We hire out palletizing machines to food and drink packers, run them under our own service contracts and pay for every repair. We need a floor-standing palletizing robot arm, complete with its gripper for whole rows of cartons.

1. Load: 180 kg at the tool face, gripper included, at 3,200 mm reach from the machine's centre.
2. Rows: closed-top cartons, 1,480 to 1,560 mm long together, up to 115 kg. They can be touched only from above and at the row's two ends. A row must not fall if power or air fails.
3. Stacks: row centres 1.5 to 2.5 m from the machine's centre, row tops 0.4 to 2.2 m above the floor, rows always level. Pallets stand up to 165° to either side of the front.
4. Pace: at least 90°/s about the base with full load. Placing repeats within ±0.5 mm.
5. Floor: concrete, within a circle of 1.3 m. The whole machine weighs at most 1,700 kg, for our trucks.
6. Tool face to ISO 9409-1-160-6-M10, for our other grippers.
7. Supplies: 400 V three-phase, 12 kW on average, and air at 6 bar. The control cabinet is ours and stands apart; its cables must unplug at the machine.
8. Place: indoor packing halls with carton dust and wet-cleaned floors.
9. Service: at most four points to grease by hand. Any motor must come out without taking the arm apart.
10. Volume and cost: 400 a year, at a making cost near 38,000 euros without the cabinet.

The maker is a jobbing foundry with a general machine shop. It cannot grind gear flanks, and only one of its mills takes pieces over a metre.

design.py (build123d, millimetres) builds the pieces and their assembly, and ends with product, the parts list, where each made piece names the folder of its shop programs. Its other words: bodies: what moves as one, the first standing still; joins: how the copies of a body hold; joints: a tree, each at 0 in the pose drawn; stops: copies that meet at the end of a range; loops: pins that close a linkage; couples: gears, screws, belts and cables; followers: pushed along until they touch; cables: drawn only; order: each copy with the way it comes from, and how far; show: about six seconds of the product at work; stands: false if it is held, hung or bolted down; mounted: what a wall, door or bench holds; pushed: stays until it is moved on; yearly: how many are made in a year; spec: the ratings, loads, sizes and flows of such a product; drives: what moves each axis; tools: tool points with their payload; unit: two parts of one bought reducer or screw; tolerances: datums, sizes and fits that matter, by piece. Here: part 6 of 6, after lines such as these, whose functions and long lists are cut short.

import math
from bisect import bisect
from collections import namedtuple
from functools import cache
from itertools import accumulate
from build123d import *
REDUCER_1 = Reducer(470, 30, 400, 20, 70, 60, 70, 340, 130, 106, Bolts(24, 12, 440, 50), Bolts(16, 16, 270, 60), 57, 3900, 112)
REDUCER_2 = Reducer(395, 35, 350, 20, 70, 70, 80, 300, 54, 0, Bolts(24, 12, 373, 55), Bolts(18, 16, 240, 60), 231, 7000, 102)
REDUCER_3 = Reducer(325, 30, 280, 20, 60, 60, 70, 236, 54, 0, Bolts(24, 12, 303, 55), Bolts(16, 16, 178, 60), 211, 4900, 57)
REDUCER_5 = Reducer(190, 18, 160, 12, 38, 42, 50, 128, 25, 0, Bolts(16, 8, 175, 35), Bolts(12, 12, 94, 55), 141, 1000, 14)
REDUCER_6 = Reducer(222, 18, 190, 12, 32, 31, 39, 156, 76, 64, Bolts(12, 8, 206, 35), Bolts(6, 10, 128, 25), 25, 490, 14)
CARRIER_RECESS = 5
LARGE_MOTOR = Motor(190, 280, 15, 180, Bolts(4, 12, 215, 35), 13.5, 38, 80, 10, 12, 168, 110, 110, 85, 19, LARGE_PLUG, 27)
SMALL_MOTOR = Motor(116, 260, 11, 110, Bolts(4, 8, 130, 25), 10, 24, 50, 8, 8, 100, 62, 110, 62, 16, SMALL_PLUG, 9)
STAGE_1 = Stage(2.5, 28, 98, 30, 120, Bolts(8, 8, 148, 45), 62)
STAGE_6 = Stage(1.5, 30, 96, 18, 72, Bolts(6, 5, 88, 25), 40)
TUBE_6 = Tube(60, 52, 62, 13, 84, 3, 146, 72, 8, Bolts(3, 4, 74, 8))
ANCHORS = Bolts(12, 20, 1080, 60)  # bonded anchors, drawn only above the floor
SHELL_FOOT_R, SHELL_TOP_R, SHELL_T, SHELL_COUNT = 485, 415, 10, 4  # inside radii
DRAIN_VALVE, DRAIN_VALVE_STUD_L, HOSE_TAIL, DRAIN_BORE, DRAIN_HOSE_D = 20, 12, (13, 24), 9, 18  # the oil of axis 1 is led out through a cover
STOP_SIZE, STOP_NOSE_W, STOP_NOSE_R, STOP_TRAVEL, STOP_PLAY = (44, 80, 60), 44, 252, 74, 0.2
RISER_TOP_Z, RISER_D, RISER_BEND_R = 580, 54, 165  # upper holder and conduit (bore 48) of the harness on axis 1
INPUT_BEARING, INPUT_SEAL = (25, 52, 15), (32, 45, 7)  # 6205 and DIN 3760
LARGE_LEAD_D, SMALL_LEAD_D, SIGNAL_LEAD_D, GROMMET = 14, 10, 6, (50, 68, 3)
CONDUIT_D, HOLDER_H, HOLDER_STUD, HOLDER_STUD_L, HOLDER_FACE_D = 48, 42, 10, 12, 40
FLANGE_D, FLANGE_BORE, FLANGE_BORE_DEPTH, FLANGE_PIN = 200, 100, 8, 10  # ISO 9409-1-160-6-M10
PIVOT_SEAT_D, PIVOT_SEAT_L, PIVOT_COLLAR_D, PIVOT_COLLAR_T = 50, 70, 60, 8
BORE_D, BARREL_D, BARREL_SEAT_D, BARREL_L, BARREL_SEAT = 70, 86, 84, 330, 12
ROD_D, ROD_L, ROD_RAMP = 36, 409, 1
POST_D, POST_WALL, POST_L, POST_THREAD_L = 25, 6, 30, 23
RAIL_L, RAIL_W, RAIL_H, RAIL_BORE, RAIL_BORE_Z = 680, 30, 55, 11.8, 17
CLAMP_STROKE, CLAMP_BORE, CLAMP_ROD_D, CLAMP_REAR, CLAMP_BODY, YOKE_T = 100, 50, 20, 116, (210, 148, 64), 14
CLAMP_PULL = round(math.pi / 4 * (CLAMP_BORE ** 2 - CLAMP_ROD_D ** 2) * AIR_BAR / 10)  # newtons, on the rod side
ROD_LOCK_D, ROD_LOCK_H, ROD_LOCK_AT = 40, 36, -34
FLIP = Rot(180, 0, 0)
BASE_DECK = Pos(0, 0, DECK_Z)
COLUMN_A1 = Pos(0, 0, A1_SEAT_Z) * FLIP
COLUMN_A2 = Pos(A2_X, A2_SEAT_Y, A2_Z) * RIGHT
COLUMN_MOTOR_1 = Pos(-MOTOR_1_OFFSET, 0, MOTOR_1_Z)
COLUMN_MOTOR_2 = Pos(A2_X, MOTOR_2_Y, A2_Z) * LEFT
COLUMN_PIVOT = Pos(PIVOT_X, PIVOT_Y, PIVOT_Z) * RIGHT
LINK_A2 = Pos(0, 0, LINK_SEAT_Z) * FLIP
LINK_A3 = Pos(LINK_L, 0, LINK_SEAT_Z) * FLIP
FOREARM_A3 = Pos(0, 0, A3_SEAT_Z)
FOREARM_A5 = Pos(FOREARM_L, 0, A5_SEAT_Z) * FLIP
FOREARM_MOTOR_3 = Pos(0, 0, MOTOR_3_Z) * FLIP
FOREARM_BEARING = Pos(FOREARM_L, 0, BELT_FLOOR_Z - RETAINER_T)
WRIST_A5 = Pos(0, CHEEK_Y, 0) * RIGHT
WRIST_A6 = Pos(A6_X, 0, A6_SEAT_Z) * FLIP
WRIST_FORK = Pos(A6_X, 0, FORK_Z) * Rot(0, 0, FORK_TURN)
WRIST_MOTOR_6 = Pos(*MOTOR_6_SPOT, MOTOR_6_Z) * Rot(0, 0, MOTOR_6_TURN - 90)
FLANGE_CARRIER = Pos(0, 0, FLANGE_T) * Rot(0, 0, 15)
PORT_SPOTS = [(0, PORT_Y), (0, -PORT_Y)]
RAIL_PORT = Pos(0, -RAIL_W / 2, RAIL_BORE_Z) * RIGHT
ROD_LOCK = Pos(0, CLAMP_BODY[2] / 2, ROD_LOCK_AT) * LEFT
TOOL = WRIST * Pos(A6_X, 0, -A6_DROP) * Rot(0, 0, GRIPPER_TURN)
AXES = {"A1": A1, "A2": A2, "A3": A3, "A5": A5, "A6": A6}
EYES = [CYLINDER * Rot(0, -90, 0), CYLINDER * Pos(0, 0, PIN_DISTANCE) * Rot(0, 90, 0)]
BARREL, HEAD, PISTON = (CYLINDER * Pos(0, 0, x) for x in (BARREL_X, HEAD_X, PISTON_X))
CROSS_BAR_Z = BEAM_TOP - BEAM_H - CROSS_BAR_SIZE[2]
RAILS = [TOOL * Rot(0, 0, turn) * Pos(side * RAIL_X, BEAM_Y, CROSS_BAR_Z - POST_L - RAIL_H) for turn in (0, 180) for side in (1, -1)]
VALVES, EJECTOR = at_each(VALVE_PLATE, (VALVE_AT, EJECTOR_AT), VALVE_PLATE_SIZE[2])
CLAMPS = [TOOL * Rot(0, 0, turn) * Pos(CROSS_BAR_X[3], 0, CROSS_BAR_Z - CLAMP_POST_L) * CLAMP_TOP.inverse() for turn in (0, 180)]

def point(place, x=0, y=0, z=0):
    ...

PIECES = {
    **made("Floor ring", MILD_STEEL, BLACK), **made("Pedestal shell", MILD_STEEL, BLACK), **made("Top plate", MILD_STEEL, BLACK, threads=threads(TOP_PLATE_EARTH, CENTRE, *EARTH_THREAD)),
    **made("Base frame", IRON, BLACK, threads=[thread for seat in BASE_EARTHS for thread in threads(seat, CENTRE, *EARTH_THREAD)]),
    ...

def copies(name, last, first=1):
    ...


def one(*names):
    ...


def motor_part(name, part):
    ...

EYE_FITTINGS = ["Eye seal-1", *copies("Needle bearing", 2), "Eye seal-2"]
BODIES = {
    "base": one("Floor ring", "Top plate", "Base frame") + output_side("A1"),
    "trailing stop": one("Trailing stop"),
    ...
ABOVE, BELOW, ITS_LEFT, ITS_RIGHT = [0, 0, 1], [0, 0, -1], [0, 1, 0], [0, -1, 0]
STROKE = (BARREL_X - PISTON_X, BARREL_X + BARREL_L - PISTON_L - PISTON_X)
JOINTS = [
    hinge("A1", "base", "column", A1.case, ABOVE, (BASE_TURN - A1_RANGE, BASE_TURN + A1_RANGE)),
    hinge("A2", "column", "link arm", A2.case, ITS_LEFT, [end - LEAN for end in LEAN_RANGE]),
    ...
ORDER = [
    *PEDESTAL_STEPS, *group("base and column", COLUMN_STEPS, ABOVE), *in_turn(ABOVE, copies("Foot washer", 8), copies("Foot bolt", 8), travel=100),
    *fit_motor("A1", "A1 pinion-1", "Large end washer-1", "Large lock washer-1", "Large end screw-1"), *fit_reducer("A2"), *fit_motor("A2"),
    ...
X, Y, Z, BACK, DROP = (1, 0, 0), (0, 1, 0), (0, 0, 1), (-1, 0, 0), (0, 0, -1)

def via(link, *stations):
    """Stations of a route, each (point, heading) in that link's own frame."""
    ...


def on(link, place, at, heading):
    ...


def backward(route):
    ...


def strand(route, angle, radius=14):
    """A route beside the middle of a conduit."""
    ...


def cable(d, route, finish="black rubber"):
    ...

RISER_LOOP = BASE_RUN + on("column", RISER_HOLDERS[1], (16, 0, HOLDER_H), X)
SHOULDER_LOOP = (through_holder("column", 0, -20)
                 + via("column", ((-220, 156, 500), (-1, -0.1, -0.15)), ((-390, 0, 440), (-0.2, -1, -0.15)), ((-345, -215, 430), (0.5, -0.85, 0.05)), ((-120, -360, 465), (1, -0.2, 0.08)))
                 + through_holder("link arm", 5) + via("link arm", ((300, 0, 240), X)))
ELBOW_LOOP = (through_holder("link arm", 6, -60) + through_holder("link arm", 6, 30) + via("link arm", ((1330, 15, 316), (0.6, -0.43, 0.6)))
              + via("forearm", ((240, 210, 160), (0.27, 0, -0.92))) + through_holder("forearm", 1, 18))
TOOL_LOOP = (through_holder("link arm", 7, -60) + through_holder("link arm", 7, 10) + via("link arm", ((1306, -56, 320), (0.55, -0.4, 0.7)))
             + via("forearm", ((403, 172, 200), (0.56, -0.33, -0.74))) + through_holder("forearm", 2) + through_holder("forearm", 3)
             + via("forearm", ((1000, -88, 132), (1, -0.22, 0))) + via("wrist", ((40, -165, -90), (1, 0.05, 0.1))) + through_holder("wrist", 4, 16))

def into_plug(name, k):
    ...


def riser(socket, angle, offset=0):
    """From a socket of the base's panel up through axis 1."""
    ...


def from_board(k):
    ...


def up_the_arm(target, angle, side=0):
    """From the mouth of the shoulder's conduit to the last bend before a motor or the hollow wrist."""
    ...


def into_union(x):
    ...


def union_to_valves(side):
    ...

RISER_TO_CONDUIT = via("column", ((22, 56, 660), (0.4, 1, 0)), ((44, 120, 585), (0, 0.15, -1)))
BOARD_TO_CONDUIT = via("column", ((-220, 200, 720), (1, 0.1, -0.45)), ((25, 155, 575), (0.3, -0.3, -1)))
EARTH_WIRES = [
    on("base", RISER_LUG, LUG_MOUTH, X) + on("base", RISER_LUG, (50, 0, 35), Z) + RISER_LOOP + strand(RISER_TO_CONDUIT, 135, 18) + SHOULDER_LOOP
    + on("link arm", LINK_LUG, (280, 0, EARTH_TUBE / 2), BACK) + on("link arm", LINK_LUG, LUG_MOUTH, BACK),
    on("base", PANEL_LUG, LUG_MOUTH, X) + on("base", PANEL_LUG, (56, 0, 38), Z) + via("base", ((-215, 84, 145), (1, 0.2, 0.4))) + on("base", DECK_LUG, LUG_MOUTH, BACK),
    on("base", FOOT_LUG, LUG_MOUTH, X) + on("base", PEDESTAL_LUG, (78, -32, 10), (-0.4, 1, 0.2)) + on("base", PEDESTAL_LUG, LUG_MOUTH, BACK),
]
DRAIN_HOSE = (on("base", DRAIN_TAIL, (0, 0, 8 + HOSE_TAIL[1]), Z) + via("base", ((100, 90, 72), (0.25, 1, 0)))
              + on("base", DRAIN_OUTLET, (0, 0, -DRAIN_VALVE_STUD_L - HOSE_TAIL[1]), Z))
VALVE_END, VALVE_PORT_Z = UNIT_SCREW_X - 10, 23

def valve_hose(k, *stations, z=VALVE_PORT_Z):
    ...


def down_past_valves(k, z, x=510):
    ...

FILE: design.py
def down_to_clamp(k, far, inset=0):
    return down_past_valves(k, inset - 125, 475 - inset)[:1 + far]


RAIL_PORT_Z = CROSS_BAR_Z - POST_L - RAIL_H + RAIL_BORE_Z
CABLES = [
    cable(RISER_D, RISER_LOOP), *(cable(CONDUIT_D, loop) for loop in (SHOULDER_LOOP, ELBOW_LOOP, TOOL_LOOP)),
    cable(LARGE_LEAD_D, riser(0, 0) + via("column", ((22, 50, 664), (0.3, 0.9, 0.15))) + into_plug("A1", 0)),
    cable(LARGE_LEAD_D, riser(1, 52) + via("column", ((30, 130, 730), (0.3, 0.8, 0.4))) + into_plug("A2", 0)),
    cable(LARGE_LEAD_D, riser(2, 104) + RISER_TO_CONDUIT + up_the_arm("A3", 0, -SIGNAL_LEAD_D / 2) + into_plug("A3", 0)),
    cable(SMALL_LEAD_D, riser(3, 150, -6) + strand(RISER_TO_CONDUIT, 0) + up_the_arm("A5", 90, -SIGNAL_LEAD_D / 2) + into_plug("A5", 0)),
    cable(SMALL_LEAD_D, riser(3, 190, 6) + strand(RISER_TO_CONDUIT, 90) + up_the_arm("A6", 180) + into_plug("A6", 0)),
    cable(SIGNAL_LEAD_D, riser(4, 315, -5) + via("column", ((-20, 50, 740), (0, 0.5, 1)), ((-200, 150, 800), BACK)) + backward(from_board(0))),
    cable(SIGNAL_LEAD_D, from_board(1) + via("column", ((-230, 185, 760), (1, 0.1, -0.2)), ((-40, 155, 715), (0, -1, -0.1))) + into_plug("A1", 1)),
    cable(SIGNAL_LEAD_D, from_board(2) + via("column", ((-190, 240, 790), (1, 0.4, 0))) + into_plug("A2", 1)),
    *(cable(SIGNAL_LEAD_D, from_board(k) + strand(BOARD_TO_CONDUIT, 120 * k, 6) + up_the_arm(name, angle, side) + into_plug(name, 1))
      for k, name, angle, side in ((3, "A3", 45, LARGE_LEAD_D / 2), (4, "A5", 135, SMALL_LEAD_D / 2), (5, "A6", 225, 0))),
    cable(8, riser(4, 230, 4) + strand(RISER_TO_CONDUIT, 180) + up_the_arm("tool", 255) + into_union(-6)), cable(8, union_to_valves(-1)),
    cable(12, riser(5, 272) + strand(RISER_TO_CONDUIT, 270) + up_the_arm("tool", 305) + into_union(4), "blue plastic"), cable(12, union_to_valves(1), "blue plastic"),
    *(cable(8, on("gripper", VALVES, (x, 35, VALVE_PORT_Z), Y) + on("gripper", EJECTOR, (x, -25, VALVE_PORT_Z), Y), "blue plastic") for x in (-30, 30)),
    *(cable(8, valve_hose(k, *down_past_valves(k, RAIL_PORT_Z), *[((-280, 8 * k - 12, RAIL_PORT_Z), BACK)] * (k in (1, 2))) + on("gripper", rail * RAIL_PORT, (0, 0, 20), DROP), "blue plastic")
      for k, rail in enumerate(RAILS)),
    *(cable(6, valve_hose(k, *down_to_clamp(k, far)) + on("gripper", CLAMPS[far], (x, 0, -CLAMP_BODY[0]), Z), "blue plastic") for k, far, x in ((4, 1, -54), (5, 1, 54), (6, 0, -54), (7, 0, 54))),
    *(cable(4, valve_hose(k, *down_to_clamp(k, far, 10), z=VALVE_PORT_Z - 10) + on("gripper", CLAMPS[far], (0, 0, -CLAMP_BODY[0]), Z)) for k, far in ((6, 1), (7, 0))),
    *(cable(4, valve_hose(k, *down_to_clamp(k, far, 10), z=VALVE_PORT_Z - 10) + on("gripper", CLAMPS[far] * ROD_LOCK, (0, ROD_LOCK_D / 2, ROD_LOCK_H - 10), (0, -1, 0)), "blue plastic")
      for k, far in ((4, 1), (5, 0))),
    *(cable(7, wire, "#9db52a plastic") for wire in EARTH_WIRES),
    cable(DRAIN_HOSE_D, DRAIN_HOSE),  # push-on oil hose, NBR
]


def level(a1, a2, a3, a6):
    """A pose in which axis 5 keeps the flange level."""
    return {"A1": a1, "A2": a2, "A3": a3, "A5": -a2 - a3, "A6": a6}


def clamps_at(stroke):
    """The clamps grip as their cylinders draw in."""
    return {"clamp 1": stroke, "clamp 2": stroke}


def held_to_h7(*bores, in_line=(), position=None):
    """Each bore is given as its mouth and its diameter. Those in line, or at a gear's centre distance, are also held to the first one's seat and pilot; the pilots of axes 2 and 3 are finished in one set-up each."""
    features = [{"at": point(mouth, z=-3), "d": d, "size": "H7", **({"position": position} if k >= len(bores) else {})} for k, (mouth, d) in enumerate([*bores, *in_line])]
    seat, pilot = bores[0]
    return {"features": features, **({"datums": [point(seat, pilot / 2 + 4), point(seat, pilot / 2, 0, -3)]} if in_line else {})}


def carrier_pilot(place, reducer):
    return place * Pos(0, 0, CARRIER_RECESS), reducer.carrier_d


OIL_BAR = 185
SPEEDS = {"A1": 105, "A2": 105, "A3": 105, "A5": 173, "A6": 300}
product = {
    "name": "Palletizing industrial robot arm on a pedestal, with vacuum gripper",
    "yearly": 400,

    "pieces": PIECES,
    "bodies": BODIES,
    "joins": [
        *([shell, other, "weld"] for k, shell in enumerate(copies("Pedestal shell", SHELL_COUNT), 1)  # MAG seams
          for other in ("Floor ring-1", "Top plate-1", f"Pedestal shell-{k % SHELL_COUNT + 1}")),
        *([fitting, "Cylinder eye-1", "press"] for fitting in EYE_FITTINGS),
        *([cap, "Forearm-1", "press"] for cap in copies("Core cap", 2)), ["Grommet-1", "Hose guard-1", "snap"],
        *([*one(inner, outer), "press"] for inner, outer in (
            ("Foot pin", "Top plate"), ("Flange pin", "Tool flange"), ("Pivot pin", "Rotating column"), ("A1 tube seal", "Rotating column"), ("Pivot bearing outer ring", "Cylinder bottom"),
            ("A6 tube seal", "Swing frame"), ("Input seal", "Forearm"), ("A5 reducer input", "Input bearing inner ring"))),
    ],
    "joints": JOINTS,
    "stops": [  # the buffers of axes 2 and 3 stand past the controller's ranges
        *({"joint": "balancer rod", "at": end, "between": one("Piston", other)} for end, other in zip(STROKE, ("Cylinder bottom", "Cylinder head"))),
        *({"joint": "trailing stop", "at": end, "between": ["Trailing stop-1", f"Block buffer-{k}"]} for k, end in enumerate((-STOP_TRAVEL, STOP_TRAVEL), 1)),
        *({"joint": f"clamp {k}", "at": end, "between": [f"Clamp yoke-{k}", f"Clamp cylinder-{k}"]} for k in (1, 2) for end in (0, CLAMP_STROKE)),
    ],
    "followers": [{"joint": "trailing stop", "between": one("Trailing stop", "Rotating column"), "pushed": True}],
    "loops": [{"between": ["balancer rod", "link arm"], "at": point(EYES[1]), "axis": ITS_LEFT}],
    "couples": [
        *({"follows": f"{name} {'rotor' if name in ('A2', 'A3') else 'input'}", "drive": name, "ratio": axis.reducer.ratio,
           "between": one(f"{name} reducer input", f"{name} reducer carrier"), "unit": True} for name, axis in AXES.items()),
        *({"follows": f"{name} rotor", "drive": f"{name} input", "ratio": stage.wheel / stage.pinion, "between": one(f"{name} pinion", f"{name} centre gear")}
          for name, stage in (("A1", STAGE_1), ("A6", STAGE_6))),
        {"follows": "A5 rotor", "drive": "A5 input", "between": copies("Timing pulley", 2), "belt": "Timing belt-1"},
    ],
    "drives": [
        *({"joint": name, "by": [motor_part(name, "stator"), motor_part(name, "rotor")], "rated": axis.reducer.rated, "peak": 2.5 * axis.reducer.rated, "speed": SPEEDS[name], "brake": True}
          for name, axis in AXES.items()),
        *({"joint": f"clamp {k}", "by": [f"Clamp cylinder-{k}", f"Clamp yoke-{k}"], "rated": round(0.8 * CLAMP_PULL, -1), "peak": CLAMP_PULL, "speed": 300, "brake": True} for k in (1, 2)),
    ],
    "tools": [{"on": "Tool flange-1", "at": point(TOOL), "payload_kg": 180}],  # the gripper is part of it
    # Rails, all from the cabinet, whose two-channel stop circuit cuts the amplifiers and the brake supply:
    #   400 V three-phase from five fused servo amplifiers, 26 A (68 A peak) for A1 to A3 and 7 A (16 A peak) for A5 and A6, and 24 V 1 A for each brake from its own output:
    #     power sockets 1 to 3 (A1 to A3) and the wrist power socket (A5, A6), then one cable with earth and brake cores to each motor's power plug.
    #   24 V 0.5 A and the serial link: signal socket, data cable to the resolver board; from the board one screened cable of twisted pairs to each motor's resolver and thermistor.
    #   24 V 2 A and the gripper's CANopen bus: signal socket, tool cable to the slip ring on axis 6 and on to the valve terminal; from its inputs one cable to each clamp cylinder's position switches.
    #     Eight of the twelve rings are used: two each for the node's and the valves' supply, and CAN high, low, ground and screen.
    #   Air at 6 bar: the coupling, 12 mm hose to the rotary union on axis 6 and on to the valve terminal; from there to the ejector and back, to the four rails and to both ends and the rod lock of each clamp cylinder.
    #   Earth: the sockets' earth pins to the panel; wires of 16 mm2, each on studs of its own, from the panel to the link arm and to the base frame, and from the base frame to the pedestal.
    #     The other links are earthed through their motors.
    "cables": CABLES,
    "order": ORDER,
    "show": [
        {"move": level(0, -8, -14, 0) | clamps_at(CLAMP_STROKE), "seconds": 0.8},
        {"move": level(-70, 10, -22, 90), "seconds": 1.2},
        {"move": level(-70, 28, -16, 90), "seconds": 0.7},
        {"move": {"clamp 1": 0}, "seconds": 0.4},
        {"move": {"clamp 2": 0}, "seconds": 0.4},
        {"move": level(-70, -10, -25, 90), "seconds": 0.7},
        {"move": level(120, 5, -5, -90), "seconds": 2},
        {"move": clamps_at(CLAMP_STROKE), "seconds": 0.4},
        {"move": level(0, 0, 0, 0) | clamps_at(0), "seconds": 1.4},
    ],
    "stands": False,
    "mounted": ["Floor ring-1", *copies("Anchor stud", ANCHORS.count)],
    "tolerances": {
        "Base frame": held_to_h7(carrier_pilot(BASE_DECK, REDUCER_1)),
        "Rotating column": held_to_h7((COLUMN_A2, REDUCER_2.spigot_d), (COLUMN_A1, REDUCER_1.spigot_d), (COLUMN_MOTOR_1, LARGE_MOTOR.spigot_d), (COLUMN_PIVOT, PIVOT_SEAT_D),
                                      in_line=[(COLUMN_MOTOR_2, LARGE_MOTOR.spigot_d)], position=0.12),  # the sun gear stands 0.06 off centre at most, which takes 0.04 of its backlash
        "Link arm": held_to_h7(carrier_pilot(LINK_A2, REDUCER_2), carrier_pilot(LINK_A3, REDUCER_3)),
        "Forearm": held_to_h7((FOREARM_A3, REDUCER_3.spigot_d), (FOREARM_A5, REDUCER_5.spigot_d), (FOREARM_BEARING, INPUT_BEARING[1]), in_line=[(FOREARM_MOTOR_3, LARGE_MOTOR.spigot_d)],
                              position=0.16),  # the sun gear stands 0.08 off centre at most, which takes 0.06 of its backlash
        "Swing frame": held_to_h7((WRIST_A6, REDUCER_6.spigot_d), carrier_pilot(WRIST_A5, REDUCER_5), in_line=[(WRIST_MOTOR_6, SMALL_MOTOR.spigot_d), (WRIST_FORK, TUBE_6.seal_d)],
                                  position=0.15),  # the gears of axis 6 would bind 0.3 closer
        "Tool flange": held_to_h7(carrier_pilot(FLANGE_CARRIER, REDUCER_6), (FLIP, FLANGE_BORE)),
    },
    "spec": {"grams": 1500000, "volts": 400, "watts": 12000, "mates": [["Tool flange-1", "PCD 160"]], "loads": [{"in": "Cylinder barrel-1", "bar": OIL_BAR}],
             "flows": [{"of": "oil", "bar": OIL_BAR, "in": point(HEAD, (ROD_D + BORE_D) / 4), "out": point(HEAD, *PORT_SPOTS[0], -20), "bore": 8}]},
}
